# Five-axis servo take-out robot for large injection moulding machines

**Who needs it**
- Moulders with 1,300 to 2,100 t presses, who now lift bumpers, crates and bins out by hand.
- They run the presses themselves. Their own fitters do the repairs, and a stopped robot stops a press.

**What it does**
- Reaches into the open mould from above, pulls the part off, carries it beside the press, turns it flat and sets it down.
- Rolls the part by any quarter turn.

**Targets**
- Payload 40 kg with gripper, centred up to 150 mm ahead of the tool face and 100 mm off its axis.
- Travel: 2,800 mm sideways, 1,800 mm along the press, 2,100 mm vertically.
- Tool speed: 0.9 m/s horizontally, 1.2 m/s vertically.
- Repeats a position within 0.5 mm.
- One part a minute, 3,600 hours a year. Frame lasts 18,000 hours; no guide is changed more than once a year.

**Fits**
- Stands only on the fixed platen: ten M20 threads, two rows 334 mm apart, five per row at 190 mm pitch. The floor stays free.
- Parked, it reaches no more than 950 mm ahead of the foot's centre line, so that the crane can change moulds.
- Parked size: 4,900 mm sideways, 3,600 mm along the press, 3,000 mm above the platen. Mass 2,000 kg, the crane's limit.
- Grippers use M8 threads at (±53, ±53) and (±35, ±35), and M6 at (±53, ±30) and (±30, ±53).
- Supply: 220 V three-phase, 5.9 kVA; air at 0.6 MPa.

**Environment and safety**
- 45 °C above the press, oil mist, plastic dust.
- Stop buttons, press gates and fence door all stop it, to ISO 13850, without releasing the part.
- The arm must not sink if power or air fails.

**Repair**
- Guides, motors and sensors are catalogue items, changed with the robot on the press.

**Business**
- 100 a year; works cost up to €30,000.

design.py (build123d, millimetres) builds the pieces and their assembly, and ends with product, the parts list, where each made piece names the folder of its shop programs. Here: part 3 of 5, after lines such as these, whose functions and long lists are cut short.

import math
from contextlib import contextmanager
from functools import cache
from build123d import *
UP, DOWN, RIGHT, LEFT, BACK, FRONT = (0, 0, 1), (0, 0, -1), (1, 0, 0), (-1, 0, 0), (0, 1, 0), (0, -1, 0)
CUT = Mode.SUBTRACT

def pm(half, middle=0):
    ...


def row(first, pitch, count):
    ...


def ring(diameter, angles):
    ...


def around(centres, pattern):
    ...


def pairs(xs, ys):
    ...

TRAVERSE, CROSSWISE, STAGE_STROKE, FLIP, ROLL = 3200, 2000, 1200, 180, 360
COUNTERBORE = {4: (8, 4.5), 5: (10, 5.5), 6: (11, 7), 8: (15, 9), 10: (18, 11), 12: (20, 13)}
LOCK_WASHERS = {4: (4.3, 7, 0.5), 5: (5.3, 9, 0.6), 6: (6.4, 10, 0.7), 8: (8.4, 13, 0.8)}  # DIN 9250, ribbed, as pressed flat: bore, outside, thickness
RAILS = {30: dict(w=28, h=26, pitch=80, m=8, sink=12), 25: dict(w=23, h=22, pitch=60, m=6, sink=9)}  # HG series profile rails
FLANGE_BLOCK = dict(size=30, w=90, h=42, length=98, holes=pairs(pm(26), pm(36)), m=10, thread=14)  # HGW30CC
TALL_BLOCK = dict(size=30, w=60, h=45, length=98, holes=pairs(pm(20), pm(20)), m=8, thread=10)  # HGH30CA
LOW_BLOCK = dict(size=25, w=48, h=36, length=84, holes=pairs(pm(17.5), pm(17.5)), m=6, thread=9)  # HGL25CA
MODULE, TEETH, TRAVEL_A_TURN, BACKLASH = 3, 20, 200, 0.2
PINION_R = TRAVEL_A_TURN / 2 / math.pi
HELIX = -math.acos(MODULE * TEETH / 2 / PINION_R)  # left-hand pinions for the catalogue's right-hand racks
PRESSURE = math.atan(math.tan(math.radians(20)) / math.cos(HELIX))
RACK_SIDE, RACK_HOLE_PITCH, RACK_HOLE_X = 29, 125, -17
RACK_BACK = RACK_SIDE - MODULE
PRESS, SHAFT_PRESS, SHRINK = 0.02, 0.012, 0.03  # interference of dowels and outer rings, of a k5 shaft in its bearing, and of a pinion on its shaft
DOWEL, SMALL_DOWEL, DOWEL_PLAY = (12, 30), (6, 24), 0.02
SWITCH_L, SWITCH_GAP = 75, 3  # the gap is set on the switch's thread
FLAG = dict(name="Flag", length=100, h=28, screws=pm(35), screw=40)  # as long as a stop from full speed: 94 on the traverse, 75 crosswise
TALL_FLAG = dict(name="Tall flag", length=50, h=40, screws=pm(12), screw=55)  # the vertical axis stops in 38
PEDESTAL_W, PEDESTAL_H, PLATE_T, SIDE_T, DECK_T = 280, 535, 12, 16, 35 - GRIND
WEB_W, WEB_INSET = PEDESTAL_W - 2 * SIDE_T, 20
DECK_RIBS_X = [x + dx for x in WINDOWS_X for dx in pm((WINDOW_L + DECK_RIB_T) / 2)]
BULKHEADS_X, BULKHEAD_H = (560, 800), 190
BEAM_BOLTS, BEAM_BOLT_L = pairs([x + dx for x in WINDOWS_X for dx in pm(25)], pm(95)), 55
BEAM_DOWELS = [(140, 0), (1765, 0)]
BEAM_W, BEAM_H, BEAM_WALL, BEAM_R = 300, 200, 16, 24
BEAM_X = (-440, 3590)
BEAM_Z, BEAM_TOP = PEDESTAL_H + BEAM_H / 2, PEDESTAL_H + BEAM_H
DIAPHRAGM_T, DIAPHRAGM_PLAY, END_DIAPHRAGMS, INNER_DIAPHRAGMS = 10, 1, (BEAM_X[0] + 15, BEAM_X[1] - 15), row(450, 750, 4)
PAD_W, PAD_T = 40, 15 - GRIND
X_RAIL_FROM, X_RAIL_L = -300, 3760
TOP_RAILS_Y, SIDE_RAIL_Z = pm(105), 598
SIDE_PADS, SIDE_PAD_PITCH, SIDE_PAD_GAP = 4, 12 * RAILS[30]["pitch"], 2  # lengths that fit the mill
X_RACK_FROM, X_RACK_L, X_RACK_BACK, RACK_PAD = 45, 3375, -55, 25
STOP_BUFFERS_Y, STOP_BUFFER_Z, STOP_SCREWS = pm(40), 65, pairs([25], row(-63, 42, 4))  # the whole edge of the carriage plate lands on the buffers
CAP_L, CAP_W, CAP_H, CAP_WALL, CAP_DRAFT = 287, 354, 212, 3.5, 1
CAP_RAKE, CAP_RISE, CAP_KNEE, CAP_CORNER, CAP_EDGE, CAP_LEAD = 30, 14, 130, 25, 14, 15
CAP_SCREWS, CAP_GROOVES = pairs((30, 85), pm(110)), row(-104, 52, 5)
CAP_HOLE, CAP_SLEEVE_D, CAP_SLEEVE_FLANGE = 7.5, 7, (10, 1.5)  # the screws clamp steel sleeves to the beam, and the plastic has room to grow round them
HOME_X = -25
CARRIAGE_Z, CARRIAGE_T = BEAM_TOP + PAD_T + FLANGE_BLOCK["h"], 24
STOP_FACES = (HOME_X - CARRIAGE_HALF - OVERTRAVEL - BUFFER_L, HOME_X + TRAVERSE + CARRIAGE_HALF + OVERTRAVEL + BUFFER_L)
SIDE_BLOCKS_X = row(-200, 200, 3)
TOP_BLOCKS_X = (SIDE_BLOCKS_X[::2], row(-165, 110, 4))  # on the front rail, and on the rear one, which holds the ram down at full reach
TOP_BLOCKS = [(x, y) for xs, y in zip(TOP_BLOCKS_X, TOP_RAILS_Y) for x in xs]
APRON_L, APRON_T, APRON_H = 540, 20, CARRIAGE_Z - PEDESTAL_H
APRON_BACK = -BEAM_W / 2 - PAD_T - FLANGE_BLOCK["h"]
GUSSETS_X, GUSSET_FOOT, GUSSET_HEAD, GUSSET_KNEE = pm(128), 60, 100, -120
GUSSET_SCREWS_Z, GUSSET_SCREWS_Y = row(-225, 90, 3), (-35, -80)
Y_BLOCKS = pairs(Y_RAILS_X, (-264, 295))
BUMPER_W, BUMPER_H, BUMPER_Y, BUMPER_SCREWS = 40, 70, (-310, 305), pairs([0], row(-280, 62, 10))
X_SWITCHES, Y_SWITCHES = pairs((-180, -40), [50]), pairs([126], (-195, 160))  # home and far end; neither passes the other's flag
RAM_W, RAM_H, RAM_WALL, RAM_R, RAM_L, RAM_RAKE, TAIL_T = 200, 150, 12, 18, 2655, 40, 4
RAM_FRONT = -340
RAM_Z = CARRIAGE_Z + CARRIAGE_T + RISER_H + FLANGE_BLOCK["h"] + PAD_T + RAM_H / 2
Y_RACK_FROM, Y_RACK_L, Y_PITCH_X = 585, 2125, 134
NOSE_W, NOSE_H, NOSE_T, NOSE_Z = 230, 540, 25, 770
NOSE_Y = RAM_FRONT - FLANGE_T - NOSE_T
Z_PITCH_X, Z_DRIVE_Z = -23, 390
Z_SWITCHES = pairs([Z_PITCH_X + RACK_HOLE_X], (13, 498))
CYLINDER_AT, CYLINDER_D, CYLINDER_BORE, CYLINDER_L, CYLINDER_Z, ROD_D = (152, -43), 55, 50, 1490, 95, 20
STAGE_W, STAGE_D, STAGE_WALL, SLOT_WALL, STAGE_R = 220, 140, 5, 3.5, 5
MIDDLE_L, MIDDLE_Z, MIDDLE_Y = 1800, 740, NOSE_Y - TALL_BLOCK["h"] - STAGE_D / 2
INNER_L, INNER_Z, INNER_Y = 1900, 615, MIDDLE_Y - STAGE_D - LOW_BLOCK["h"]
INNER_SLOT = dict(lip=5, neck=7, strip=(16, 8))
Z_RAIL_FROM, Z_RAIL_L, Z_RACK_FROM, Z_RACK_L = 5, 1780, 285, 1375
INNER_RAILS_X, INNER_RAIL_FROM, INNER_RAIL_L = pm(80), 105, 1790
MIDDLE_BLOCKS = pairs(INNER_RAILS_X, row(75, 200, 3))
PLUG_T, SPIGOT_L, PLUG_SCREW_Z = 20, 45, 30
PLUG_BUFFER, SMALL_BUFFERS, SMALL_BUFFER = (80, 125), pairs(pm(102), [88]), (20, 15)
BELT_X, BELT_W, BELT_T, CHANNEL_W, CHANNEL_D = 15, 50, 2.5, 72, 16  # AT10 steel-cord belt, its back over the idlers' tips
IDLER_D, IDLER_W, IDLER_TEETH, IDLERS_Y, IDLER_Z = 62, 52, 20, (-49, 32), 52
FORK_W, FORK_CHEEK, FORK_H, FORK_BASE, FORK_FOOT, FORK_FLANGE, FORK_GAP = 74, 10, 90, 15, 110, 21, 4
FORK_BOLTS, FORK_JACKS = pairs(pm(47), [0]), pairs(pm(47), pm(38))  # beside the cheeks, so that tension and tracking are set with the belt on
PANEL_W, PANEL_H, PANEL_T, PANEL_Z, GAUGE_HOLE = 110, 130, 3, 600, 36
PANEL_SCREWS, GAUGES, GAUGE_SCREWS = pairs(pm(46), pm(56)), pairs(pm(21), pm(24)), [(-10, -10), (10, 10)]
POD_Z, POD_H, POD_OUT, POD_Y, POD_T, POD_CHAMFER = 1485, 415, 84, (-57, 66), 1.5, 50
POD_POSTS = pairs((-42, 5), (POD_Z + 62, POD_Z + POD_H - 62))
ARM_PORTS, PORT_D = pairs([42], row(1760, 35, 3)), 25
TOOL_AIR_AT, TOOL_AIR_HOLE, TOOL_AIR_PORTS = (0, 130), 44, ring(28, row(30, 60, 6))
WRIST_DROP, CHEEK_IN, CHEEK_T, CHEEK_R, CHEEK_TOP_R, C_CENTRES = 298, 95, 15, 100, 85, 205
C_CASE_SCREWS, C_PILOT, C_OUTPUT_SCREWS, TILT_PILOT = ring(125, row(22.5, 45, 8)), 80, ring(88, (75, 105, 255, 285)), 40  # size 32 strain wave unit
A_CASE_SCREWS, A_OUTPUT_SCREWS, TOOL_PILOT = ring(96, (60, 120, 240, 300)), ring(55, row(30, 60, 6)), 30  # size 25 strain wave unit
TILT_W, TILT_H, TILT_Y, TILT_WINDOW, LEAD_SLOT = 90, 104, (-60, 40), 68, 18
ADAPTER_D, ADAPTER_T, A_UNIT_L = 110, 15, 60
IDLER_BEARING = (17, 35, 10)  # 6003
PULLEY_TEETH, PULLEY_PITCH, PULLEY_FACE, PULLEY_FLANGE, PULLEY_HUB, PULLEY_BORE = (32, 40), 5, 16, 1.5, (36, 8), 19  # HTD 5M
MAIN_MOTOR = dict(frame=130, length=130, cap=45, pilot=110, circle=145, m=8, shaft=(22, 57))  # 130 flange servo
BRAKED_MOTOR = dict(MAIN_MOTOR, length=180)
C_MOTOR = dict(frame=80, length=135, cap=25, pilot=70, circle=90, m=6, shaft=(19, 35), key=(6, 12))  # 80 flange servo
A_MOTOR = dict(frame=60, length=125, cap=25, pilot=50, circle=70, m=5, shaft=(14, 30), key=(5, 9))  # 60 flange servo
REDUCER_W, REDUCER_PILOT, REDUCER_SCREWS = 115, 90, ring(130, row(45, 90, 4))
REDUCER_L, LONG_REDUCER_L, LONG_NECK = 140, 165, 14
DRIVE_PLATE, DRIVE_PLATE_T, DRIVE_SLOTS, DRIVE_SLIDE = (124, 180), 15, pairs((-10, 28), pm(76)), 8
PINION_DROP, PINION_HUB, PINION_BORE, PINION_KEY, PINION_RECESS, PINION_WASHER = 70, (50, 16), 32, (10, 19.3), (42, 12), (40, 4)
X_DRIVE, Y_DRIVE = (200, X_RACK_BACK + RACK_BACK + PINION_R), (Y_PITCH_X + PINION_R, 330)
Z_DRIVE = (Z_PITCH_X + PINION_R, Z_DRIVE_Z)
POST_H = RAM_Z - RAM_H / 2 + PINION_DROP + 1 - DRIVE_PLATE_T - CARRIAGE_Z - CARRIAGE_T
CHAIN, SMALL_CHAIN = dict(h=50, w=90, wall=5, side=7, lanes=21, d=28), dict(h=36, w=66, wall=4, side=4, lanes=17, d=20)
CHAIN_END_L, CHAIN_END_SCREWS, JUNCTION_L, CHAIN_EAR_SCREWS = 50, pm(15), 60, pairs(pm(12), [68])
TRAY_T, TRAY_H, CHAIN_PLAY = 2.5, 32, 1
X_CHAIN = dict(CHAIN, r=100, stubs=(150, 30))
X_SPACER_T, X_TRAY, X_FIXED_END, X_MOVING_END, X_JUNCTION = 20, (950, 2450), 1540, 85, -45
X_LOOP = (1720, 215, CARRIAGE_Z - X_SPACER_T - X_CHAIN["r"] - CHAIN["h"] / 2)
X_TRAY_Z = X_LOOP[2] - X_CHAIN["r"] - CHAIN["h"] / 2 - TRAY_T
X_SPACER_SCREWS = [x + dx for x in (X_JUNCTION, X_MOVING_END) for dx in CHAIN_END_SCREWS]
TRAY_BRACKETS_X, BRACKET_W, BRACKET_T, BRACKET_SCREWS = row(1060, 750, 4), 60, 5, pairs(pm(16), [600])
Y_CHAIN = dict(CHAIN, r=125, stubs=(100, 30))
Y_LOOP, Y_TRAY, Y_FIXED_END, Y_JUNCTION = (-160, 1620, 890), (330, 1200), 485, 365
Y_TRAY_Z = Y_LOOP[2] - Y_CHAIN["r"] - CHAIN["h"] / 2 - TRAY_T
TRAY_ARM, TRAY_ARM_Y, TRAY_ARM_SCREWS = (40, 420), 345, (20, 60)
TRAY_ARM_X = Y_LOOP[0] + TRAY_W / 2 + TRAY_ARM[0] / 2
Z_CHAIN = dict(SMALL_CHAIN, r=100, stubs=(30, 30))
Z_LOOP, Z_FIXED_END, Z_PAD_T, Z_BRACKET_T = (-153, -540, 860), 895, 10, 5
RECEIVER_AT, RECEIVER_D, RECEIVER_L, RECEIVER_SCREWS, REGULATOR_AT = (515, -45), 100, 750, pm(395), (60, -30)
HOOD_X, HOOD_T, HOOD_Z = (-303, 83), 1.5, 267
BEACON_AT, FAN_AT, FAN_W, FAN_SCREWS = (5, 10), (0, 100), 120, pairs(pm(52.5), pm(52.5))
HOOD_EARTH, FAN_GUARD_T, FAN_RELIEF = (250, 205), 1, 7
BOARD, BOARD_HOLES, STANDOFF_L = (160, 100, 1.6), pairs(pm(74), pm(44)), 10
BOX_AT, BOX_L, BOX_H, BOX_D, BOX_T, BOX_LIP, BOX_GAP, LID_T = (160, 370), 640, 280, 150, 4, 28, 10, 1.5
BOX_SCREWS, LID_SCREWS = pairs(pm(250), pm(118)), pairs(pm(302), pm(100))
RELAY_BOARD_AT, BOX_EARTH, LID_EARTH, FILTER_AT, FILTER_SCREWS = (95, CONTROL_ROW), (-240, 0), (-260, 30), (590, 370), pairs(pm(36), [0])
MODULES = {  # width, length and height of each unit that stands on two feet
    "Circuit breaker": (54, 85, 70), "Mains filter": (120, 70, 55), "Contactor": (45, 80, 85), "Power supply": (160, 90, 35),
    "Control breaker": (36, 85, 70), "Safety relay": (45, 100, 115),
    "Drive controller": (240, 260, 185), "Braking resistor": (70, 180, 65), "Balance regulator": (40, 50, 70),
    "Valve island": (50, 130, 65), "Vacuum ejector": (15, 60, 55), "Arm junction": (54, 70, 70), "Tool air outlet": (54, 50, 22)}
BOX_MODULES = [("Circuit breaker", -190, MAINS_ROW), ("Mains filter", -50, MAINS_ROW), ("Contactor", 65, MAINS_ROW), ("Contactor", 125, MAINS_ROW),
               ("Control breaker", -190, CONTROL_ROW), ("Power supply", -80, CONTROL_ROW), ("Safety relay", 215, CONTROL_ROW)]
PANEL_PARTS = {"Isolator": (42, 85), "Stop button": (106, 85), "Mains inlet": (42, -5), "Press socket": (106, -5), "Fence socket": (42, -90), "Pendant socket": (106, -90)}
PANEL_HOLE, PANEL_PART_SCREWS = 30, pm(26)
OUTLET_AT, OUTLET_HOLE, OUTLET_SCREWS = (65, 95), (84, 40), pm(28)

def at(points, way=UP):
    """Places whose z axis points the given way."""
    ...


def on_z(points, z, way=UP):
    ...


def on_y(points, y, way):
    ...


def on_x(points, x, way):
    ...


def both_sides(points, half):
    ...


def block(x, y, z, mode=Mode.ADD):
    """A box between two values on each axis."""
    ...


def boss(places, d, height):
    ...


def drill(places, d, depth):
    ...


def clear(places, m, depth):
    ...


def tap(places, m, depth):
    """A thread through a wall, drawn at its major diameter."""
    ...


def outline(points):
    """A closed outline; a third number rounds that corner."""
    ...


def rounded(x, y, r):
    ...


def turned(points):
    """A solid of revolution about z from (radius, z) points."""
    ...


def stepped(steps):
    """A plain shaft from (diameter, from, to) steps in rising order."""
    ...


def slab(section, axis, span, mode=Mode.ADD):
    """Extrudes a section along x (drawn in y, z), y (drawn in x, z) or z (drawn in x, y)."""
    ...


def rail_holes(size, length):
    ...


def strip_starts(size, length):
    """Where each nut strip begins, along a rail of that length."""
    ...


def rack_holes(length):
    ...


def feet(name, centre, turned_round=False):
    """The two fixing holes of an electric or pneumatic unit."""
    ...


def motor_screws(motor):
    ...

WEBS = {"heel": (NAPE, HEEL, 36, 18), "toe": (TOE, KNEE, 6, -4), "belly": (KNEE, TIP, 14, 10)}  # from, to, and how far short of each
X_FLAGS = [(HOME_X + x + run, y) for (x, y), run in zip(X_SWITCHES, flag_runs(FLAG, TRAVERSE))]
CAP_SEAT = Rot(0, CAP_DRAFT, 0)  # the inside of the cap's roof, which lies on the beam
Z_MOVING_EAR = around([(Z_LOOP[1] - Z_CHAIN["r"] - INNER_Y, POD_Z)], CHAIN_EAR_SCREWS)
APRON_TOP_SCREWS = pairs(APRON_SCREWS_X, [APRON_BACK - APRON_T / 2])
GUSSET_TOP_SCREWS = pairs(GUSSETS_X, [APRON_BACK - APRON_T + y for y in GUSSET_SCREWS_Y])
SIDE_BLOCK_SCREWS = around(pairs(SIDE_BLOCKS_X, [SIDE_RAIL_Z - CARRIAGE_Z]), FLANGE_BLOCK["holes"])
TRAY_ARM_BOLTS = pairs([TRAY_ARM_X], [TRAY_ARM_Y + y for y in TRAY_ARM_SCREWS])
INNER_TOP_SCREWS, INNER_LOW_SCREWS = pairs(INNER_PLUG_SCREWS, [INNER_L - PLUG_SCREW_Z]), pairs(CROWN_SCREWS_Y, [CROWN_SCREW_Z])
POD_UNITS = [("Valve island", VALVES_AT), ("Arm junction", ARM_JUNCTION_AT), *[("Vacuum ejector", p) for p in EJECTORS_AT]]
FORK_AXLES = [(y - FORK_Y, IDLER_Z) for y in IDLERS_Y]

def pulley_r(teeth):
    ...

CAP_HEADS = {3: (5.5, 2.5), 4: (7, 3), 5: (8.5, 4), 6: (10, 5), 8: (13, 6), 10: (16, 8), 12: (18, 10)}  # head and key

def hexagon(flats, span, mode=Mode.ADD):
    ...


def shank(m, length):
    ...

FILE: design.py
# ================================================================ Bought: guides and racks
def rail_section(size, play=0.0):
    w, h = RAILS[size]["w"] / 2 + play, RAILS[size]["h"]
    side = [(w, 0), (w, 0.3 * h + play), (w - 4, 0.44 * h + play), (w - 4, 0.56 * h - play), (w, 0.7 * h - play), (w, h - 3 + play), (w - 3, h + play)]
    return outline(side + [(-y, z) for y, z in side[::-1]])


@cache
def make_rail(size, length):
    rail = RAILS[size]
    with BuildPart() as part:
        slab(rail_section(size), "x", (0, length))
        holes = on_z(pairs(rail_holes(size, length), [0]), rail["h"])
        clear(holes, rail["m"], rail["h"])
        drill(holes, CAP_HEADS[rail["m"]][0] + 1, rail["sink"])
    return part.part


def guide_block(kind):
    body, half = RAILS[kind["size"]]["w"] + 2 * min(16, kind["w"] / 2 - RAILS[kind["size"]]["w"] / 2), kind["length"] / 2
    with BuildPart() as part:
        block(pm(half), pm(body / 2 - 0.5), (6, kind["h"] - 2))  # end caps with wipers
        block(pm(half - 13), pm(body / 2), (6, kind["h"]))
        block(pm(half - 13), pm(kind["w"] / 2), (kind["h"] - 16, kind["h"]))
        slab(rail_section(kind["size"], 0.04), "x", pm(half), CUT)
        tap(on_z(kind["holes"], kind["h"]), kind["m"], kind["thread"])
    return part.part


@cache
def make_flange_block():
    return guide_block(FLANGE_BLOCK)


@cache
def make_tall_block():
    return guide_block(TALL_BLOCK)


@cache
def make_low_block():
    return guide_block(LOW_BLOCK)


@cache
def make_rack(length):
    """Along y, its teeth toward +x and its pitch line on x = 0; lengths of 1 m are joined into one run."""
    pitch, flank = TRAVEL_A_TURN / TEETH, math.tan(PRESSURE)
    root, tip = -1.25 * MODULE, MODULE
    teeth = [(x, centre + side * (pitch / 4 - x * flank)) for centre in row(pitch / 2, pitch, int(length // pitch)) for x, side in ((root, -1), (tip, -1), (tip, 1), (root, 1))]
    with BuildPart() as part:
        extrude(outline([(-RACK_BACK, 0), (root, 0), *teeth, (root, length), (-RACK_BACK, length)]), amount=RACK_SIDE / math.cos(HELIX), dir=(0, -math.sin(HELIX), math.cos(HELIX)))
        with Locations(*pairs([RACK_HOLE_X], rack_holes(length))):
            add(stepped([(10, 0, RACK_SIDE - 9), (15, RACK_SIDE - 9, RACK_SIDE)]), mode=CUT)
    return part.part


# ================================================================ Bought: motors and reducers
def plugs(motor):
    """Where the power and the encoder lead leave a motor, and which way."""
    if motor is A_MOTOR:
        return [Plane(origin=(0, y, motor["length"] + motor["cap"] + 10)).location for y in pm(10)]
    reach = 0.2 * motor["frame"]
    return at([(motor["frame"] / 2 + reach, 0, motor["length"] - 25), (0.35 * motor["frame"] + reach, 0, motor["length"] + motor["cap"] / 2)], RIGHT)


def servo_case(motor):
    frame, length, cap, journal = motor["frame"], motor["length"], motor["cap"], motor["shaft"][0] + 6
    with BuildPart() as part:
        slab(rounded(pm(frame / 2), pm(frame / 2), frame / 8), "z", (0, 12))
        with BuildSketch(Plane.XY.offset(12)):
            RectangleRounded(frame - 2, frame - 2, frame / 8)
            with Locations(*ring(motor["circle"] + frame / 8, row(45, 90, 4))):  # flutes over the screws
                Circle(frame / 16 + CAP_HEADS[motor["m"]][0] / 2 + 2, mode=CUT)
        extrude(amount=length - 12)
        slab(rounded(pm(0.35 * frame), pm(0.35 * frame), frame / 6), "z", (length, length + cap))
        boss(on_z([(0, 0)], 0, DOWN), motor["pilot"] - 0.02, 3)
        for plug, d in zip(plugs(motor), (0.22 * frame, 0.15 * frame)):
            boss([plug * Rot(180, 0, 0)], d, 0.2 * frame + 2)
        add(stepped([(journal + 0.08, -3, 14), (0.55 * frame, 14, length - 12), (journal + 0.08, length - 12, length + 4), (0.5 * frame, length + 4, length + cap - 5)]), mode=CUT)
        clear(on_z(motor_screws(motor), 12), motor["m"], 12)
    return part.part


def servo_rotor(motor):
    (d, out), frame, length = motor["shaft"], motor["frame"], motor["length"]
    with BuildPart() as part:
        add(stepped([(d - 0.01, -out, -2), (d + 6, -2, 14.05), (0.55 * frame - 1, 14.05, length - 12.05), (d + 6, length - 12.05, length + 8), (0.42 * frame, length + 8, length + 10)]))
        if "key" in motor:
            block((0, motor["key"][1]), pm(motor["key"][0] / 2 - 0.02), (2 - out, -8))
    return part.part


@cache
def make_main_motor():
    return servo_case(MAIN_MOTOR)


@cache
def make_main_rotor():
    return servo_rotor(MAIN_MOTOR)


@cache
def make_braked_motor():
    return servo_case(BRAKED_MOTOR)


@cache
def make_braked_rotor():
    return servo_rotor(BRAKED_MOTOR)


@cache
def make_c_motor():
    return servo_case(C_MOTOR)


@cache
def make_c_rotor():
    return servo_rotor(C_MOTOR)


@cache
def make_a_motor():
    return servo_case(A_MOTOR)


@cache
def make_a_rotor():
    return servo_rotor(A_MOTOR)


HUB_SCREW = (8, 18, -17)  # seat of the hub's clamp screw, from the motor face
SHAFT_SHOULDER, SHAFT_END = PINION_DROP - RACK_SIDE - PINION_HUB[1], PINION_DROP - PINION_RECESS[1] - 0.5


@cache
def make_reducer_case(length):
    half, flange = REDUCER_W / 2, MAIN_MOTOR["frame"] / 2
    with BuildPart() as part:
        slab(rounded(pm(half), pm(half), 10), "z", (0, length - 10))
        slab(rounded(pm(flange), pm(flange), 16), "z", (length - 10, length))
        boss(on_z([(0, 0)], 0, DOWN), REDUCER_PILOT - 0.02, 5)
        add(stepped([(40.04, -5, 30), (96, 30, length - 60), (30.04, length - 60, length - 52), (40.5, length - 52, length - 48), (30.04, length - 48, length - 40),
                     (64, length - 40, length - 4), (MAIN_MOTOR["pilot"], length - 4, length)]), mode=CUT)
        drill(on_x(pairs(pm(HUB_SCREW[1]), [length + HUB_SCREW[2]]), half, RIGHT), 13, half - 5)
        tap(on_z(REDUCER_SCREWS, 0, DOWN) + on_z(motor_screws(MAIN_MOTOR), length), 8, 16)
    return part.part


@cache
def make_reducer_carrier(length, neck):
    with BuildPart() as part:
        add(stepped([(PINION_BORE + SHRINK, -SHAFT_END - neck, -SHAFT_SHOULDER - neck), (39.96, -SHAFT_SHOULDER - neck, 30.05), (90, 30.05, 45)]))
        boss(on_z(ring(56, (0, 120, 240)), 45), 36, length - 105.05)  # planets
        block((0, PINION_KEY[1] - 0.3), pm(PINION_KEY[0] / 2 - 0.02), (2 - SHAFT_END - neck, -SHAFT_SHOULDER - neck - 3))
        tap(on_z([(0, 0)], -SHAFT_END - neck, DOWN), 8, 19)
    return part.part


@cache
def make_reducer_sun(length):
    x, y, z = HUB_SCREW
    with BuildPart() as part:
        add(stepped([(18, 46, length - 59.5), (29.96, length - 59.5, length - 51.95), (40, length - 51.95, length - 48.05), (29.96, length - 48.05, length - 38), (52, length - 38, length - 6)]))
        drill(on_z([(0, 0)], length - 6), MAIN_MOTOR["shaft"][0], 52)
        block(pm(1), (0, 26), (length - 38, length - 6), CUT)
        drill(on_x([(y, length + z)], 26, RIGHT), 11, 26 - x)
        clear(on_x([(y, length + z)], x, RIGHT), 6, x)
        tap(on_x([(y, length + z)], 0, RIGHT), 6, 26)
    return part.part


C_UNIT_L, C_SHAFT = CHEEK_IN - TILT_W / 2, 51


@cache
def make_c_unit_case():
    pilot = C_PILOT / 2 - 0.01
    with BuildPart() as part:
        add(turned([(10.04, -4), (pilot, -4), (pilot, 0), (69, 0), (69, 24.5), (48.04, 24.5), (48.04, 21.04), (55.04, 21.04), (55.04, 12.96), (41, 12.96), (41, 4), (10.04, 4)]))
        tap(on_z(C_CASE_SCREWS, 0, DOWN), 6, 14)
    return part.part


@cache
def make_c_flexspline():
    pilot = TILT_PILOT / 2 - 0.01
    with BuildPart() as part:
        add(turned([(38, 5), (40, 5), (40, 13), (55, 13), (55, 21), (48, 21), (48, 25), (52, 25), (52, C_UNIT_L), (pilot, C_UNIT_L), (pilot, C_UNIT_L + 3), (0, C_UNIT_L + 3), (0, 19.05), (38, 19.05)]))
        tap(on_z(C_OUTPUT_SCREWS, C_UNIT_L), 8, 14)
    return part.part


@cache
def make_c_wave_generator():
    key_w, key_top = C_MOTOR["key"]
    with BuildPart() as part:
        add(stepped([(PULLEY_BORE - 0.01, -C_SHAFT, -25.5), (20, -25.5, 4.05), (75.8, 4.05, 19)]))
        block((0, key_top), pm(key_w / 2 - 0.02), (2 - C_SHAFT, -28))
    return part.part


A_SET_SCREW_Z = 9


@cache
def make_a_unit_case():
    r, pilot = ADAPTER_D / 2, A_MOTOR["pilot"] / 2 - 0.01
    with BuildPart() as part:
        add(turned([(20, -3), (pilot, -3), (pilot, 0), (r, 0), (r, 30), (42, 30), (42, 44.5), (33.04, 44.5), (33.04, 41.04), (38.04, 41.04), (38.04, 32.96), (32, 32.96), (32, 15.95), (20, 15.95)]))
        clear(on_z(A_CASE_SCREWS, 30), 6, 30)
        drill(on_y([(0, A_SET_SCREW_Z)], r, BACK), 8, r - 15)
    return part.part


@cache
def make_a_flexspline():
    pilot = TOOL_PILOT / 2 - 0.01
    with BuildPart() as part:
        add(turned([(29, 17), (31, 17), (31, 33), (38, 33), (38, 41), (33, 41), (33, 45), (36, 45), (36, A_UNIT_L), (pilot, A_UNIT_L), (pilot, A_UNIT_L + 3), (0, A_UNIT_L + 3), (0, 34), (29, 34)]))
        tap(on_z(A_OUTPUT_SCREWS, A_UNIT_L), 6, 14)
    return part.part


@cache
def make_a_wave_generator():
    bore, (key_w, key_top) = A_MOTOR["shaft"][0] / 2, A_MOTOR["key"]
    with BuildPart() as part:
        add(turned([(bore, 0), (14, 0), (14, 16), (28.9, 16), (28.9, 28), (bore, 28)]))
        block((0, key_top + 0.3), pm(key_w / 2), (0, 28), CUT)
        tap(on_y([(0, A_SET_SCREW_Z)], 14, BACK), 4, 14)
    return part.part


def band(wheels, thickness, span):
    """A belt round wheels (x, y, r) that follow each other anticlockwise; its teeth are left off."""
    def rim(grow):
        touch = []
        for (x, y, r), (u, v, s) in zip(wheels, wheels[1:] + wheels[:1]):
            a = math.atan2(v - y, u - x) - math.acos((r - s) / math.hypot(u - x, v - y))
            touch.append((a, Vector(x + (r + grow) * math.cos(a), y + (r + grow) * math.sin(a)), Vector(u + (s + grow) * math.cos(a), v + (s + grow) * math.sin(a))))
        edges = []
        for (x, y, r), (a, _, arrives), (b, leaves, reaches) in zip(wheels, touch[-1:] + touch[:-1], touch):
            middle = a + (b - a) % (2 * math.pi) / 2
            edges += [Edge.make_three_point_arc(arrives, (x + (r + grow) * math.cos(middle), y + (r + grow) * math.sin(middle)), leaves), Edge.make_line(leaves, reaches)]
        return Face(Wire(edges))
    with BuildPart() as part:
        slab(rim(thickness), "x", span)
        slab(rim(0), "x", span, CUT)
    return part.part


IDLER_OUT = PLUG_T + FORK_GAP + IDLER_Z
IDLERS = [(IDLERS_Y[0], -IDLER_OUT), (IDLERS_Y[1], -IDLER_OUT), (IDLERS_Y[1], MIDDLE_L + IDLER_OUT), (IDLERS_Y[0], MIDDLE_L + IDLER_OUT)]


@cache
def make_doubling_belt():
    return band([(y, z, IDLER_D / 2) for y, z in IDLERS], BELT_T, pm(BELT_W / 2))


@cache
def make_wrist_belt():
    return band([(0, 0, pulley_r(PULLEY_TEETH[1])), (0, C_CENTRES, pulley_r(PULLEY_TEETH[0]))], 1.8, (0, 15))


# ================================================================ Bought: air
ROD_JOINT_L, PISTON_Z = 60, 1400

ROD_SHOULDER = MIDDLE_Z + ROD_JOINT_L - NOSE_Z - CYLINDER_Z
CYLINDER_PORT = Plane(origin=(*ring(CYLINDER_D, [127])[0], 22), z_dir=(*ring(2, [127])[0], 0)).location


@cache
def make_cylinder_barrel():  # 50 bore, 1350 stroke
    r, bore = CYLINDER_D / 2, CYLINDER_BORE / 2
    with BuildPart() as part:
        add(turned([(ROD_D / 2 + 0.04, -14), (17, -14), (17, 0), (r - 2, 0), (r, 2), (r, CYLINDER_L - 2), (r - 2, CYLINDER_L), (3, CYLINDER_L), (3, PISTON_Z + 65), (bore, PISTON_Z + 65),
                    (bore, PISTON_Z - 1315), (14, PISTON_Z - 1315), (14, 15), (ROD_D / 2 + 0.04, 15)]))
        drill([CYLINDER_PORT], 8, 15)
    return part.part


@cache
def make_piston_rod():
    with BuildPart() as part:
        add(stepped([(16, ROD_SHOULDER - 20, ROD_SHOULDER), (ROD_D, ROD_SHOULDER, PISTON_Z), (CYLINDER_BORE - 0.08, PISTON_Z, PISTON_Z + 30)]))
    return part.part


@cache
def make_rod_joint():
    with BuildPart() as part:
        add(turned([(0, 40), (19, 40, 4), (19, 8), (12, 8), (12, 0), *shank(16, 18)]))
        hexagon(24, (40, ROD_JOINT_L))
        tap(on_z([(0, 0)], ROD_JOINT_L), 16, 23)
    return part.part


@cache
def make_receiver():
    r, half, out = RECEIVER_D / 2, RECEIVER_L / 2, RECEIVER_D / 2 + 12
    with BuildPart() as part:
        block(pm(RECEIVER_SCREWS[1] + 10), pm(12), (0, 6))
        block(pm(half - 60), pm(4), (6, out - r + 1))
        with Locations(*at([(0, 0, out)], RIGHT)):
            add(turned([(0, -half), (r, -half, 40), (r, half, 40), (0, half)]))
            add(turned([(0, 3 - half), (r - 3, 3 - half, 37), (r - 3, half - 3, 37), (0, half - 3)]), mode=CUT)
        drill(at([(-half, 0, out)], LEFT), 8, 4)
        clear(on_z(pairs(RECEIVER_SCREWS, [0]), 6), 6, 6)
    return part.part


FILTER_OUT = 50


@cache
def make_air_filter():
    with BuildPart() as part:
        block(pm(46), pm(20), (0, 4))
        block(pm(26), pm(24), (4, FILTER_OUT + 26))
        with Locations(*at([(0, 0, FILTER_OUT)], BACK)):
            add(turned([(0, -62), (17, -62, 4), (17, 20), (23, 20), (23, 125, 12), (7, 125), (7, 148, 3), (0, 148)]))
        clear(on_z(FILTER_SCREWS, 4), 6, 4)
    return part.part


@cache
def make_gauge():
    with BuildPart() as part:
        slab(rounded(pm(16), pm(16), 3), "z", (0, 12))
        block(pm(12), (-2, 11), (11, 12), CUT)  # display
        boss(on_z([(0, 0)], 0, DOWN), 10, 14)
        tap(on_z(GAUGE_SCREWS, 0, DOWN), 3, 7)
    return part.part


# ================================================================ Bought: cable chains and electrics
def hairpin(chain, height):
    r, (low, high) = chain["r"], chain["stubs"]
    inner, outer = pm(height / 2, r)
    with BuildSketch() as shape:
        with BuildLine():
            Polyline((0, -inner), (-low, -inner), (-low, -outer), (0, -outer))
            ThreePointArc((0, -outer), (outer, 0), (0, outer))
            Polyline((0, outer), (-high, outer), (-high, inner), (0, inner))
            ThreePointArc((0, inner), (inner, 0), (0, -inner))
        make_face()
    return shape.sketch


def chain_loop(chain):
    """The turning links of a cable chain, about their centre; its straight runs change their length, and are drawn as their side bands and looms."""
    r, h, w, low = chain["r"], chain["h"], chain["w"], chain["stubs"][0]
    pins = [Rot(0, 0, a) * Pos(r, 0, 0) for a in row(-75, 30, 6)] + [Pos(x, -r, 0) * Rot(0, 0, -90) for x in row(-25, -50, low // 50)]
    with BuildPart() as part:
        slab(hairpin(chain, h), "z", pm(w / 2))
        chamfer([e for e in part.faces().filter_by(Plane.XY).edges() if abs(e.length - h) > 0.01], 3)
        slab(hairpin(chain, h - 2 * chain["wall"]), "z", pm(w / 2 - chain["side"]), CUT)
        with Locations(*pins):  # gaps between the crossbars
            Box(h + 8, 0.2 * r, w - 2 * chain["side"] - 4, mode=CUT)
        drill([p * Rot(turn, 0, 0) * Pos(0, 0, w / 2) for p in pins for turn in (0, 180)], 0.4 * h, 1.5)
    return part.part


@cache
def make_traverse_chain():
    return chain_loop(X_CHAIN)


@cache
def make_crosswise_chain():
    return chain_loop(Y_CHAIN)


@cache
def make_vertical_chain():
    return chain_loop(Z_CHAIN)


def chain_screws(way):
    return on_z(pairs(CHAIN_END_SCREWS, [0]), way[2] * CHAIN["h"] / 2, way)


@cache
def make_chain_end():
    with BuildPart() as part:
        slab(rounded(pm(CHAIN["w"] / 2), pm(CHAIN["h"] / 2), 4), "x", pm(CHAIN_END_L / 2))
        block(pm(CHAIN_END_L / 2), pm(CHAIN["w"] / 2 - CHAIN["side"]), pm(CHAIN["h"] / 2 - CHAIN["wall"]), CUT)
        tap(chain_screws(UP) + chain_screws(DOWN), 5, CHAIN["wall"])
    return part.part


@cache
def make_junction():
    with BuildPart() as part:
        slab(rounded(pm(CHAIN["w"] / 2), pm(CHAIN["h"] / 2), 4), "x", pm(JUNCTION_L / 2))
        tap(chain_screws(UP) + chain_screws(DOWN), 5, 9)
    return part.part


@cache
def make_small_chain_end():
    w, h = SMALL_CHAIN["w"] / 2, SMALL_CHAIN["h"] / 2
    with BuildPart() as part:
        block(pm(w), pm(h), (0, CHAIN_END_L))
        block(pm(w - SMALL_CHAIN["side"]), pm(h - SMALL_CHAIN["wall"]), (0, CHAIN_END_L), CUT)
        block((w - 3, w), pm(h), (CHAIN_END_L, 78))
        clear(on_x(CHAIN_EAR_SCREWS, w, RIGHT), 5, 3)
    return part.part


@cache
def make_unit(name):
    w, length, h = MODULES[name]
    with BuildPart() as part:
        slab(rounded(pm(w / 2), pm(length / 2), 2), "z", (0, h))
        block(pm(min(w / 2 - 2, 20)), pm(length / 2 + 12), (0, 3))
        if name == "Drive controller":  # cooling ribs
            with Locations(*on_z(pairs(row(-99, 18, 12), [0]), h)):
                Box(12, length, 40, mode=CUT)
        elif name == "Valve island":
            drill(on_z(pairs([0], row(-50, 20, 6)), h), 8, 10)
        elif name == "Tool air outlet":  # push-in ports on both faces
            drill(on_z(TOOL_AIR_PORTS, h) + on_z(TOOL_AIR_PORTS, 0, DOWN), 8, 10)
        else:
            block(pm(0.35 * w), pm(0.2 * length), (h - 2, h), CUT)
        clear(on_z(feet(name, (0, 0)), 3), 4, 3)
    return part.part


@cache
def make_panel_part(name):
    with BuildPart() as part:
        slab(rounded(pm(22), pm(32), 4), "z", (0, 4))
        boss(on_z([(0, 0)], 0, DOWN), PANEL_HOLE - 1, 38)
        if name == "Stop button":
            add(turned([(0, 4), (12, 4), (12, 18), (20, 18), (20, 30, 8), (0, 30)]))
        elif name == "Isolator":
            boss(on_z([(0, 0)], 4), 38, 8)
            block(pm(5), pm(18), (12, 28))
        else:
            add(turned([(0, 4), (17, 4), (17, 24), (14, 24), (14, 8), (0, 8)]))
            block(pm(2), (12, 15), (8, 24))  # key
        clear(on_z(pairs([0], PANEL_PART_SCREWS), 4), 4, 4)
    return part.part


OUTLET_OUT, OUTLET_IN = 60, 28


@cache
def make_outlet():
    with BuildPart() as part:
        slab(rounded(pm(50), pm(35), 5), "z", (0, 4))
        slab(rounded(pm(46), pm(21), 8), "z", (4, OUTLET_OUT))
        slab(rounded(pm(OUTLET_HOLE[0] / 2 - 1), pm(OUTLET_HOLE[1] / 2 - 1), 4), "z", (-OUTLET_IN, 0))
        clear(on_z(pairs([0], OUTLET_SCREWS), 4), 4, 4)
    return part.part


@cache
def make_switch():  # M12 x 1 inductive
    with BuildPart() as part:
        add(turned([(0, 0), (5.4, 0), (6, 0.6), (6, SWITCH_L - 6), (4, SWITCH_L - 6), (4, SWITCH_L), (0, SWITCH_L)]))
    return part.part


@cache
def make_beacon():
    with BuildPart() as part:
        add(turned([(0, 88), (29, 88, 22), (29, 14), (35, 14, 3), (35, 0), (6, 0), (6, -14), (0, -14)]))
    return part.part


FAN_T = 25


@cache
def make_fan():
    with BuildPart() as part:
        with BuildSketch():
            RectangleRounded(FAN_W, FAN_W, 7)
            Circle(FAN_W / 2 - 3, mode=CUT)
            Circle(22)
            with PolarLocations(38, 7):
                Rectangle(42, 3)
        extrude(amount=FAN_T)
        clear(on_z(FAN_SCREWS, FAN_T), 4, FAN_T)
    return part.part


@cache
def make_fan_guard():
    with BuildPart() as part:
        with BuildSketch():
            RectangleRounded(FAN_W, FAN_W, 7)
            for y in row(-48, 8, 13):
                with Locations((0, y)):
                    SlotOverall(round(2 * math.sqrt(55 ** 2 - y ** 2)), 6, mode=CUT)
        extrude(amount=FAN_GUARD_T)
        clear(on_z(FAN_SCREWS, FAN_GUARD_T), 4, FAN_GUARD_T)
    return part.part


# ================================================================ Assembly
PLACES, BODIES, JOINS, STEPS, JOINTS, COUPLES, DRIVES, CABLES = {}, {}, [], [[]], [], [], [], []

CARRIAGE = Pos(HOME_X, 0, CARRIAGE_Z)
HOOD = CARRIAGE * Pos(0, 0, HOOD_Z)
RAM = Pos(HOME_X, RAM_FRONT, RAM_Z)
NOSE = Pos(HOME_X, NOSE_Y, NOSE_Z)
MIDDLE = Pos(HOME_X, MIDDLE_Y, MIDDLE_Z)
INNER = Pos(HOME_X, INNER_Y, INNER_Z)
WRIST = INNER * Pos(0, 0, -WRIST_DROP)
BOX = Pos(BOX_AT[0], PEDESTAL_W / 2 + BOX_GAP, BOX_AT[1])


def frame(origin, x, z):
    return Plane(origin=origin, x_dir=x, z_dir=z).location


def point(place, *local):
    return [round(v, 3) for v in (place * Pos(*local)).position] if local else [round(v, 3) for v in place.position]


def way_of(place, local=UP):
    return [round(v, 6) + 0 for v in (place * Pos(*local)).position - place.position]


def within(base, places, sink=0):
    return [base * p * Pos(0, 0, -sink) for p in places]


def copies(name, body, *places):
    """Stands copies of a piece on a body, and gives their names."""
    first = len(PLACES.setdefault(name, [])) + 1
    PLACES[name] += places
    names = [f"{name}-{first + k}" for k in range(len(places))]
    BODIES.setdefault(body, []).extend(names)
    return names


def put(names, way=None, travel=100, **words):
    STEPS[-1].append({"put": names, **({"from": list(way), "travel": travel} if way else {}), **words})
    return names


def fit(name, body, place, way=None, travel=100, **words):
    return put(copies(name, body, *(place if isinstance(place, list) else [place])), way, travel, **words)


def join(first, second, how):
    JOINS.extend([a, b, how] for a in first for b in second)


@contextmanager
def group(name, way=None, travel=100, **words):
    """What is built aside and then put in as one."""
    STEPS.append([])
    yield
    steps = STEPS.pop()
    STEPS[-1].append({"group": name, "steps": steps})
    put(["@" + name], way, travel, **words)


def by_way(places):
    return [(way, [p for p in places if tuple(way_of(p)) == way]) for way in dict.fromkeys(tuple(way_of(p)) for p in places)]


def screws(m, length, body, places, kind="Cap screw", reach=0, **words):
    """Each screw goes in along its own axis."""
    names = []
    for way, same in by_way(places):
        names += fit(f"{kind} M{m}x{length}", body, same, way, length + 2 + reach, **words)
    return names


def buttons(m, length, body, places):
    return screws(m, length, body, places, "Button screw")


def locked(m, length, body, places, kind="Cap screw"):
    """Screws on lock washers, where they clamp too little metal to keep their preload by stretching."""
    for way, same in by_way(places):
        fit(f"Lock washer M{m}", body, same, way, length)
    return screws(m, length, body, [p * Pos(0, 0, LOCK_WASHERS[m][2]) for p in places], kind)


def locked_buttons(m, length, body, places):
    return locked(m, length, body, places, "Button screw")


def joint(name, kind, on, moves, place, axis, **words):
    JOINTS.append({"name": name, "type": kind, "on": on, "moves": moves, "at": point(place), "axis": list(axis), **words})


def fit_rail_screws(size, length, body, rails, screw, holes=None, **words):
    rail = RAILS[size]
    for place in rails:
        screws(rail["m"], screw, body, within(place, on_z(pairs(holes or rail_holes(size, length), [0]), rail["h"] - rail["sink"])), **words)


def fit_rack(name, length, body, place):
    names = fit(name, body, place, way_of(place), 40)
    screws(8, 35, body, within(place, on_z(pairs([RACK_HOLE_X], rack_holes(length)), RACK_SIDE - 9)))
    return names


def fit_flag(body, place, kind=FLAG):
    fit(kind["name"], body, place, way_of(place), 50)
    screws(6, kind["screw"], body, within(place, on_z(pairs(kind["screws"], [0]), kind["h"])), "Countersunk screw")


def fit_unit(name, body, place):
    names = fit(name, body, place, way_of(place), 200)
    locked(4, 8, body, within(place, on_z(feet(name, (0, 0)), 3)))
    return names


def fit_board(name, body, place):
    """place: the far face of the sheet that carries it."""
    fit(name, body, place * Pos(0, 0, STANDOFF_L), way_of(place), 200)
    screws(3, 8, body, within(place, on_z(BOARD_HOLES, STANDOFF_L + BOARD[2])))


def fit_standoffs(sheet, body, place):
    join(fit("Standoff", body, within(place, on_z(BOARD_HOLES, 0)), way_of(place, DOWN), 15), sheet, "press")


def fit_switches(body, tips, nut_at):
    for tip in tips:
        fit("Proximity switch", body, tip, way_of(tip, UP if nut_at > 0 else DOWN), 80)
        fit("Switch nut", body, tip * Pos(0, 0, abs(nut_at)), way_of(tip, UP if nut_at > 0 else DOWN), 40)


class Drive:
    """A servo on a planetary reducer, whose pinion runs on a rack at its -x side."""

    def __init__(self, name, body, place, rack_from, motor_turn, braked=False):
        self.name, self.body, self.place, self.braked = name, body, place, braked
        self.length, self.neck = (LONG_REDUCER_L, LONG_NECK) if braked else (REDUCER_L, 0)
        self.rack_place = place * Pos(-PINION_R, rack_from, -PINION_DROP - 1 - self.neck)
        self.phase = Rot(0, 0, -360 / TRAVEL_A_TURN * math.remainder(rack_from - math.tan(HELIX), TRAVEL_A_TURN / TEETH))
        self.motor_place = place * Pos(0, 0, self.length) * Rot(0, 0, motor_turn)

    def fit_gear(self):
        place, out, under, wheel = self.place, way_of(self.place), way_of(self.place, DOWN), self.name + " pinion"
        unit = "Vertical reducer" if self.braked else "Reducer"
        pinion = place * self.phase * Pos(0, 0, -PINION_DROP - self.neck)
        with group(self.name + " gear", path=[[DRIVE_SLIDE * v for v in way_of(place, RIGHT)], [200 * v for v in out]]):
            self.carrier, self.sun = copies(unit + " carrier", wheel, place * self.phase), copies(unit + " sun", self.name + " rotor", place)
            put(copies(unit, self.body, place) + self.carrier + self.sun)
            fit("Drive plate", self.body, place, under)
            locked(8, 20, self.body, within(place, on_z(REDUCER_SCREWS, -DRIVE_PLATE_T, DOWN), COUNTERBORE[8][1]))
            self.pinion = fit("Pinion", wheel, pinion, under, 50)
            join(self.pinion, self.carrier, "press")
            washer = pinion * Pos(0, 0, PINION_RECESS[1] - PINION_WASHER[1])
            fit("Pinion washer", wheel, washer, under, 20)
            locked_buttons(8, 20, wheel, [washer * Rot(180, 0, 0)])
        fit("Washer M10", self.body, within(place, on_z(DRIVE_SLOTS, 0)), out, 250)
        screws(10, 35, self.body, within(place, on_z(DRIVE_SLOTS, 2)))

    def fit_motor(self, rack, sign, ratio, newton_metres):
        name, place, out = self.name, self.place, way_of(self.place)
        motor = "Braked motor" if self.braked else f"{name.capitalize()} motor"
        parts = put(copies(motor, self.body, self.motor_place) + copies(motor + " rotor", name + " rotor", self.motor_place), out, 80)
        screws(8, 25, self.body, within(self.motor_place, on_z(motor_screws(MAIN_MOTOR), 12)))
        screws(6, 20, name + " rotor", within(place, at([(HUB_SCREW[0], HUB_SCREW[1], self.length + HUB_SCREW[2])], RIGHT)), reach=REDUCER_W / 2)
        join(self.sun, parts[1:], "clamp")
        joint(name + " pinion", "hinge", self.body, name + " pinion", place, out)
        joint(name + " rotor", "hinge", self.body, name + " rotor", place, out)
        COUPLES.append({"follows": name + " pinion", "drive": name, "ratio": sign * 360 / TRAVEL_A_TURN, "between": self.pinion + rack})
        COUPLES.append({"follows": name + " rotor", "drive": name + " pinion", "ratio": ratio, "between": self.sun + self.carrier, "unit": True})
        force = round(newton_metres * ratio * 0.94 / PINION_R * 1000, -1)
        DRIVES.append({"joint": name, "by": parts, "rated": force, "peak": 3 * force, "speed": round(3000 / 60 / ratio * TRAVEL_A_TURN), "brake": self.braked})


X_GEAR = Drive("traverse", "carriage", CARRIAGE * frame((*X_DRIVE, CARRIAGE_T + DRIVE_PLATE_T), BACK, UP), HOME_X + X_DRIVE[0] - X_RACK_FROM - X_RACK_L, 0)
Y_GEAR = Drive("crosswise", "carriage", CARRIAGE * Pos(*Y_DRIVE, CARRIAGE_T + POST_H + DRIVE_PLATE_T), RAM_FRONT + Y_RACK_FROM - Y_DRIVE[1], -90)
Z_GEAR = Drive("vertical", "ram", NOSE * frame((Z_DRIVE[0], NOSE_T + DRIVE_PLATE_T, Z_DRIVE[1]), RIGHT, BACK), NOSE_Z + Z_DRIVE_Z - MIDDLE_Z - Z_RACK_FROM - Z_RACK_L, 180, True)
C_MOTOR_PLACE = WRIST * frame((CHEEK_IN, 0, C_CENTRES), UP, LEFT)
A_MOTOR_PLACE = WRIST * frame((0, TILT_Y[0], 0), RIGHT, BACK)
CYLINDER = NOSE * Pos(*CYLINDER_AT, CYLINDER_Z)
X_SWITCH_Z = BEAM_TOP + FLAG["h"] + SWITCH_GAP - CARRIAGE_Z
X_SWITCH_TIPS = within(CARRIAGE, on_z(X_SWITCHES, X_SWITCH_Z))
Y_SWITCH_Z = RAM_Z - RAM_H / 2 - PAD_T - FLAG["h"] - SWITCH_GAP - CARRIAGE_Z
Y_SWITCH_TIPS = within(CARRIAGE, on_z(Y_SWITCHES, Y_SWITCH_Z, DOWN))
Z_SWITCH_Y = TALL_FLAG["h"] + SWITCH_GAP - TALL_BLOCK["h"]
Z_SWITCH_TIPS = within(NOSE, on_y(Z_SWITCHES, Z_SWITCH_Y, BACK))


def build_pedestal():
    foot = fit("Foot", "base", Pos())
    back = fit("Pedestal back", "base", Pos(0, WEB_W / 2, 0), UP)
    deck = fit("Pedestal deck", "base", Pos(0, 0, PEDESTAL_H - DECK_T), FRONT, 300)
    bulkheads = fit("Bulkhead", "base", [Pos(x, 0, PEDESTAL_H - DECK_T) for x in BULKHEADS_X[:1]] + [Pos(BULKHEADS_X[1] - PLATE_T, 0, PEDESTAL_H - DECK_T)], FRONT, 300)
    ribs = fit("Deck rib", "base", [Pos(x, 0, PEDESTAL_H - DECK_T) for x in DECK_RIBS_X], FRONT, 300)
    webs = []
    for name, (a, b, _, _) in WEBS.items():
        along = Vector(b[0] - a[0], 0, b[1] - a[1]).normalized()
        webs += fit(name.capitalize() + " web", "base", frame((a[0], 0, a[1]), along, (-along.Z, 0, along.X)) * Pos(0, 0, WEB_INSET), FRONT, 300)
    front = fit("Pedestal front", "base", Pos(0, -WEB_W / 2, 0), FRONT)
    join(front + back, foot + deck + webs, "weld")  # MAG, with an 11 mm throat at the deck; stress relieved, then foot and deck are ground parallel
    join(bulkheads + ribs, back + deck, "weld")
    join(ribs, front, "weld")  # through the windows
    join(fit("Dowel", "base", on_z(BEAM_DOWELS, PEDESTAL_H - DOWEL[1] / 2), UP, 40), deck, "press")


def build_beam():
    top = [frame((X_RAIL_FROM, y, BEAM_TOP + PAD_T), RIGHT, UP) for y in TOP_RAILS_Y]
    side = frame((X_RAIL_FROM, -BEAM_W / 2 - PAD_T, SIDE_RAIL_Z), RIGHT, FRONT)
    with group("beam", UP):
        beam = fit("Traverse beam", "base", Pos(0, 0, BEAM_Z))
        for x in [*INNER_DIAPHRAGMS[::-1], *END_DIAPHRAGMS]:
            join(fit("Diaphragm", "base", Pos(x, DIAPHRAGM_PLAY, BEAM_Z - DIAPHRAGM_PLAY), *((LEFT, x - BEAM_X[0] + 20) if x < END_DIAPHRAGMS[1] else (RIGHT, 40))), beam, "weld")
        join(fit("Rail pad", "base", [place * Pos(X_RAIL_L / 2, 0, -PAD_T) for place in top], UP), beam, "weld")
        join(fit("Side pad", "base", [side * Pos(x, 0, -PAD_T) for x in row(X_RAIL_L - SIDE_PAD_PITCH / 2, -SIDE_PAD_PITCH, SIDE_PADS)], FRONT), beam, "weld")
        join(fit("Rack pad", "base", Pos(X_RACK_FROM + X_RACK_L / 2, X_RACK_BACK, BEAM_TOP), UP), beam, "weld")  # stitch welds; stress relieved and straightened, then all pads are ground
    for way in (-1, 1):  # in through the front windows, and through the back ones
        bolts = on_z([(x, y) for x, y in BEAM_BOLTS if y * way > 0], PEDESTAL_H - DECK_T, DOWN)
        fit("Beam bolt", "base", bolts, path=[[0, 0, -BEAM_BOLT_L - 2], [0, 100 * way, 0]])
    for rail, blocks in zip([*top, side], (*TOP_BLOCKS_X, SIDE_BLOCKS_X)):
        fit("Traverse rail", "base", rail, way_of(rail))
        fit_rail_screws(30, X_RAIL_L, "base", [rail], 25)
        fit("Traverse block", "carriage", [rail * Pos(HOME_X + x - X_RAIL_FROM, 0, 0) for x in blocks], LEFT, 600)
    rack = fit_rack("Traverse rack", X_RACK_L, "base", X_GEAR.rack_place)
    for place in on_z(X_FLAGS, BEAM_TOP):
        fit_flag("base", place)
    for face, way in zip(STOP_FACES, (LEFT, RIGHT)):
        stop = frame((face, 0, BEAM_TOP), way, UP)
        fit("End stop", "base", stop, UP)
        screws(10, 35, "base", within(stop, on_z(STOP_SCREWS, -BEAM_WALL, DOWN)), reach=BEAM_H)
        fit("Buffer", "base", within(stop, on_x(pairs(STOP_BUFFERS_Y, [STOP_BUFFER_Z]), 0, LEFT)), way_of(stop, LEFT), 16)
        roof = stop * Pos(-CAP_LEAD, 0, 0)
        fit("End cap", "base", roof * CAP_SEAT.inverse(), way, 130)
        fit("Cap sleeve", "base", within(roof, on_z(CAP_SCREWS, CAP_WALL)), UP, 10)
        buttons(5, 20, "base", within(roof, on_z(CAP_SCREWS, CAP_WALL + CAP_SLEEVE_FLANGE[1])))
    with group("traverse tray", BACK):
        tray = fit("Traverse tray", "base", Pos(X_TRAY[0], X_LOOP[1], X_TRAY_Z))
        join(fit("Tray bracket", "base", [Pos(x, BEAM_W / 2, X_TRAY_Z) for x in TRAY_BRACKETS_X], DOWN, 130), tray, "weld")
    locked(8, 20, "base", on_y(around(pairs(TRAY_BRACKETS_X, [0]), BRACKET_SCREWS), BEAM_W / 2 + BRACKET_T, BACK))
    end = Pos(X_FIXED_END, X_LOOP[1], X_LOOP[2] - X_CHAIN["r"])
    put(copies("Chain end", "base", end) + copies("Traverse chain", "traverse loop", frame(X_LOOP, RIGHT, FRONT)), UP, 300)
    buttons(5, 8, "base", within(end, chain_screws(DOWN), -TRAY_T))
    joint("traverse loop", "slide", "base", "traverse loop", Pos(*X_LOOP), RIGHT, range=[0, TRAVERSE / 2])  # the bend rolls along the tray link by link
    COUPLES.append({"follows": "traverse loop", "drive": "traverse", "ratio": 0.5, "cable": True})  # by the side bands of its upper run
    return rack


def build_supply():
    fit("Box spacer", "base", on_y(around([BOX_AT], BOX_SCREWS), PEDESTAL_W / 2, BACK), BACK, 20)
    relay_board = BOX * on_y([RELAY_BOARD_AT], 0, BACK)[0]
    with group("supply box", BACK, 200):
        box = fit("Supply box", "base", BOX)
        fit_standoffs(box, "base", relay_board)
        join(fit("Earth stud", "base", BOX * on_y([BOX_EARTH], BOX_T, BACK)[0] * Rot(0, 0, 180), BACK, 200), box, "press")
        fit_board("Relay board", "base", relay_board)
        for name, x, z in BOX_MODULES:
            fit_unit(name, "base", BOX * on_y([(x, z)], BOX_T, BACK)[0])
        for name, spot in PANEL_PARTS.items():
            place = BOX * on_x([spot], -BOX_L / 2, LEFT)[0]
            fit(name, "base", place, LEFT, 50)
            screws(4, 8, "base", within(place, on_z(pairs([0], PANEL_PART_SCREWS), 4)))
        place = BOX * on_x([OUTLET_AT], BOX_L / 2, RIGHT)[0]
        fit("Loom connector", "base", place, RIGHT, 40)
        screws(4, 8, "base", within(place, on_z(pairs([0], OUTLET_SCREWS), 4)))
    screws(6, 25, "base", within(BOX, on_y(BOX_SCREWS, BOX_T, BACK)))
    with group("supply lid", BACK, 160):
        lid = fit("Supply lid", "base", BOX)
        join(fit("Earth stud", "base", BOX * on_y([LID_EARTH], BOX_D, FRONT)[0], FRONT, 20), lid, "press")
    locked_buttons(4, 8, "base", within(BOX, on_y(LID_SCREWS, BOX_D + LID_T, BACK)))
    place = on_y([FILTER_AT], PEDESTAL_W / 2, BACK)[0]
    fit("Air filter", "base", place, BACK)
    locked(6, 16, "base", within(place, on_z(FILTER_SCREWS, 4)))


def build_carriage():
    body, t = "carriage", CARRIAGE_T
    apron = CARRIAGE * Pos(0, APRON_BACK, 0)
    with group("apron", FRONT):
        fit("Apron", body, apron)
        fit("Apron gusset", body, [apron * Pos(x, -APRON_T, 0) for x in GUSSETS_X], FRONT)
        screws(6, 25, body, within(apron, on_y(pairs(GUSSETS_X, GUSSET_SCREWS_Z), 0, BACK), COUNTERBORE[6][1]))
    screws(10, 20, body, within(apron, on_y(SIDE_BLOCK_SCREWS, -APRON_T, FRONT), COUNTERBORE[10][1]))
    with group("carriage plate", UP, 150):
        fit("Carriage plate", body, CARRIAGE)
        fit("Drive post", body, [CARRIAGE * Pos(Y_DRIVE[0], Y_DRIVE[1] + y, t) for y in sorted({y for _, y in DRIVE_SLOTS})], UP)
        screws(10, 30, body, within(CARRIAGE, on_z(around([Y_DRIVE], DRIVE_SLOTS), 0, DOWN), COUNTERBORE[10][1]))
        fit_switches(body, X_SWITCH_TIPS, t - X_SWITCH_Z)
        fit_switches(body, Y_SWITCH_TIPS, Y_SWITCH_Z)
        fit("Bumper", body, CARRIAGE * Pos(0, 0, t), UP)
        screws(10, 80, body, within(CARRIAGE, on_z(BUMPER_SCREWS, t + BUMPER_H), COUNTERBORE[10][1]))
    screws(10, 25, body, within(CARRIAGE, on_z(around(TOP_BLOCKS, FLANGE_BLOCK["holes"]), t), COUNTERBORE[10][1]))
    screws(10, 30, body, within(CARRIAGE, on_z(APRON_TOP_SCREWS, t), COUNTERBORE[10][1]))
    screws(6, 30, body, within(CARRIAGE, on_z(GUSSET_TOP_SCREWS, t), COUNTERBORE[6][1]))
    with group("crosswise tray", DOWN):
        tray = fit("Crosswise tray", body, Pos(HOME_X + Y_LOOP[0], Y_TRAY[0], Y_TRAY_Z))
        join(fit("Tray arm", body, CARRIAGE * Pos(TRAY_ARM_X, TRAY_ARM_Y, 0), RIGHT), tray, "weld")
        for name, y in (("Junction", Y_JUNCTION), ("Chain end", Y_FIXED_END)):
            place = frame((HOME_X + Y_LOOP[0], y, Y_LOOP[2] - Y_CHAIN["r"]), BACK, UP)
            fit(name, body, place, UP)
            buttons(5, 8, body, within(place, chain_screws(DOWN), -TRAY_T))
    screws(10, 30, body, within(CARRIAGE, on_z(TRAY_ARM_BOLTS, t), COUNTERBORE[10][1]))
    fit("Crosswise chain", "crosswise loop", frame((HOME_X + Y_LOOP[0], *Y_LOOP[1:]), BACK, RIGHT), UP, 350)
    joint("crosswise loop", "slide", body, "crosswise loop", Pos(HOME_X + Y_LOOP[0], *Y_LOOP[1:]), FRONT, range=[0, CROSSWISE / 2])  # it rolls, like the traverse chain
    COUPLES.append({"follows": "crosswise loop", "drive": "crosswise", "ratio": 0.5, "cable": True})
    fit("Chain spacer", body, CARRIAGE * Pos(0, X_LOOP[1], 0), DOWN)
    for name, x in (("Junction", X_JUNCTION), ("Chain end", X_MOVING_END)):
        fit(name, body, Pos(HOME_X + x, X_LOOP[1], X_LOOP[2] + X_CHAIN["r"]), DOWN)
    screws(5, 50, body, within(CARRIAGE, on_z(pairs(X_SPACER_SCREWS, [X_LOOP[1]]), t)))
    X_GEAR.fit_gear()
    fit("Riser", body, within(CARRIAGE, on_z(Y_BLOCKS, t)), UP)
    joint("traverse", "slide", "base", body, CARRIAGE, RIGHT, range=[0, TRAVERSE])


def build_idlers(fork, way):
    """A fork on its tension screws, and the two idlers in it."""
    width = IDLER_BEARING[2]
    fit("Idler fork", "middle", fork, way)
    screws(8, 20, "middle", within(fork, on_z(FORK_JACKS, 20 - FORK_GAP)), "Set screw")
    screws(8, 35, "middle", within(fork, on_z(FORK_BOLTS, FORK_BASE)))
    idlers = []
    for place in within(fork, on_x(FORK_AXLES, 0, RIGHT)):
        name = f"idler {len(PLACES.get('Idler', [])) + 1}"
        with group(name, way):
            idler = fit("Idler", name, place)
            axle = fit("Idler axle", "middle", place, RIGHT)
            for side in (place, place * Rot(180, 0, 0)):
                seated = side * Pos(0, 0, IDLER_W / 2 - width)
                inner, outer = put(copies("Idler bearing inner", "middle", seated) + copies("Idler bearing outer", name, seated), way_of(side), 20)
                JOINS.extend([[inner, *axle, "press"], [outer, *idler, "press"]])
        joint(name, "hinge", "middle", name, place, RIGHT)
        idlers += idler
    buttons(8, 20, "middle", within(fork, both_sides(FORK_AXLES, FORK_W / 2)))
    return idlers

def build_inner():
    body, side, back = "inner", -STAGE_W / 2, STAGE_D / 2
    fit("Inner stage", body, INNER)
    fit("Inner strip", body, [INNER * Pos(x, back - INNER_SLOT["lip"], INNER_RAIL_FROM + z) for x, z in pairs(INNER_RAILS_X, strip_starts(25, INNER_RAIL_L))], UP, INNER_L)
    rails = [INNER * frame((x, back, INNER_RAIL_FROM), UP, BACK) for x in INNER_RAILS_X]
    fit("Inner rail", body, rails, BACK)
    fit_rail_screws(25, INNER_RAIL_L, body, rails, 25)
    fit("Inner block", "middle", [MIDDLE * frame((x, -back - LOW_BLOCK["h"], z), UP, BACK) for x, z in MIDDLE_BLOCKS], DOWN, 600)
    fit("Arm cap", body, INNER * Pos(0, 0, INNER_L), UP, 60)
    buttons(6, 16, body, within(INNER, both_sides(INNER_TOP_SCREWS, -side)))
    fit("Small buffer", body, within(INNER, on_z(SMALL_BUFFERS, INNER_L, DOWN)), DOWN, 14)
    panel = INNER * Pos(0, -back, PANEL_Z)
    with group("gauge panel", FRONT, 30):
        fit("Gauge panel", body, panel)
        fit("Vacuum switch", body, within(panel, on_y(GAUGES, -PANEL_T, FRONT)), FRONT, 20)
        screws(3, 8, body, within(panel, on_y(around(GAUGES, GAUGE_SCREWS), 0, BACK)))
    locked_buttons(4, 8, body, within(panel, on_y(PANEL_SCREWS, -PANEL_T, FRONT)))
    for name, centre in POD_UNITS + [("Tool air outlet", TOOL_AIR_AT)]:
        fit_unit(name, body, INNER * on_x([centre], side, LEFT)[0])
    fit("Arm grommet", body, within(INNER, on_x(ARM_PORTS, side, LEFT)), LEFT, 12)
    y = Z_LOOP[1] - Z_CHAIN["r"] - INNER_Y
    fit("Chain pad", body, INNER * Pos(side, y, POD_Z), LEFT)
    fit("Small chain end", body, INNER * Pos(Z_LOOP[0], y, POD_Z), LEFT)
    buttons(5, 20, body, within(INNER, on_x(Z_MOVING_EAR, side - Z_PAD_T - 3, LEFT)))
    fit("Pod post", body, within(INNER, on_x(POD_POSTS, side, LEFT)), LEFT, 10)
    fit("Valve pod", body, INNER * Pos(side, 0, POD_Z), LEFT)
    locked_buttons(5, 8, body, within(INNER, on_x(POD_POSTS, side - POD_OUT - POD_T, LEFT)))
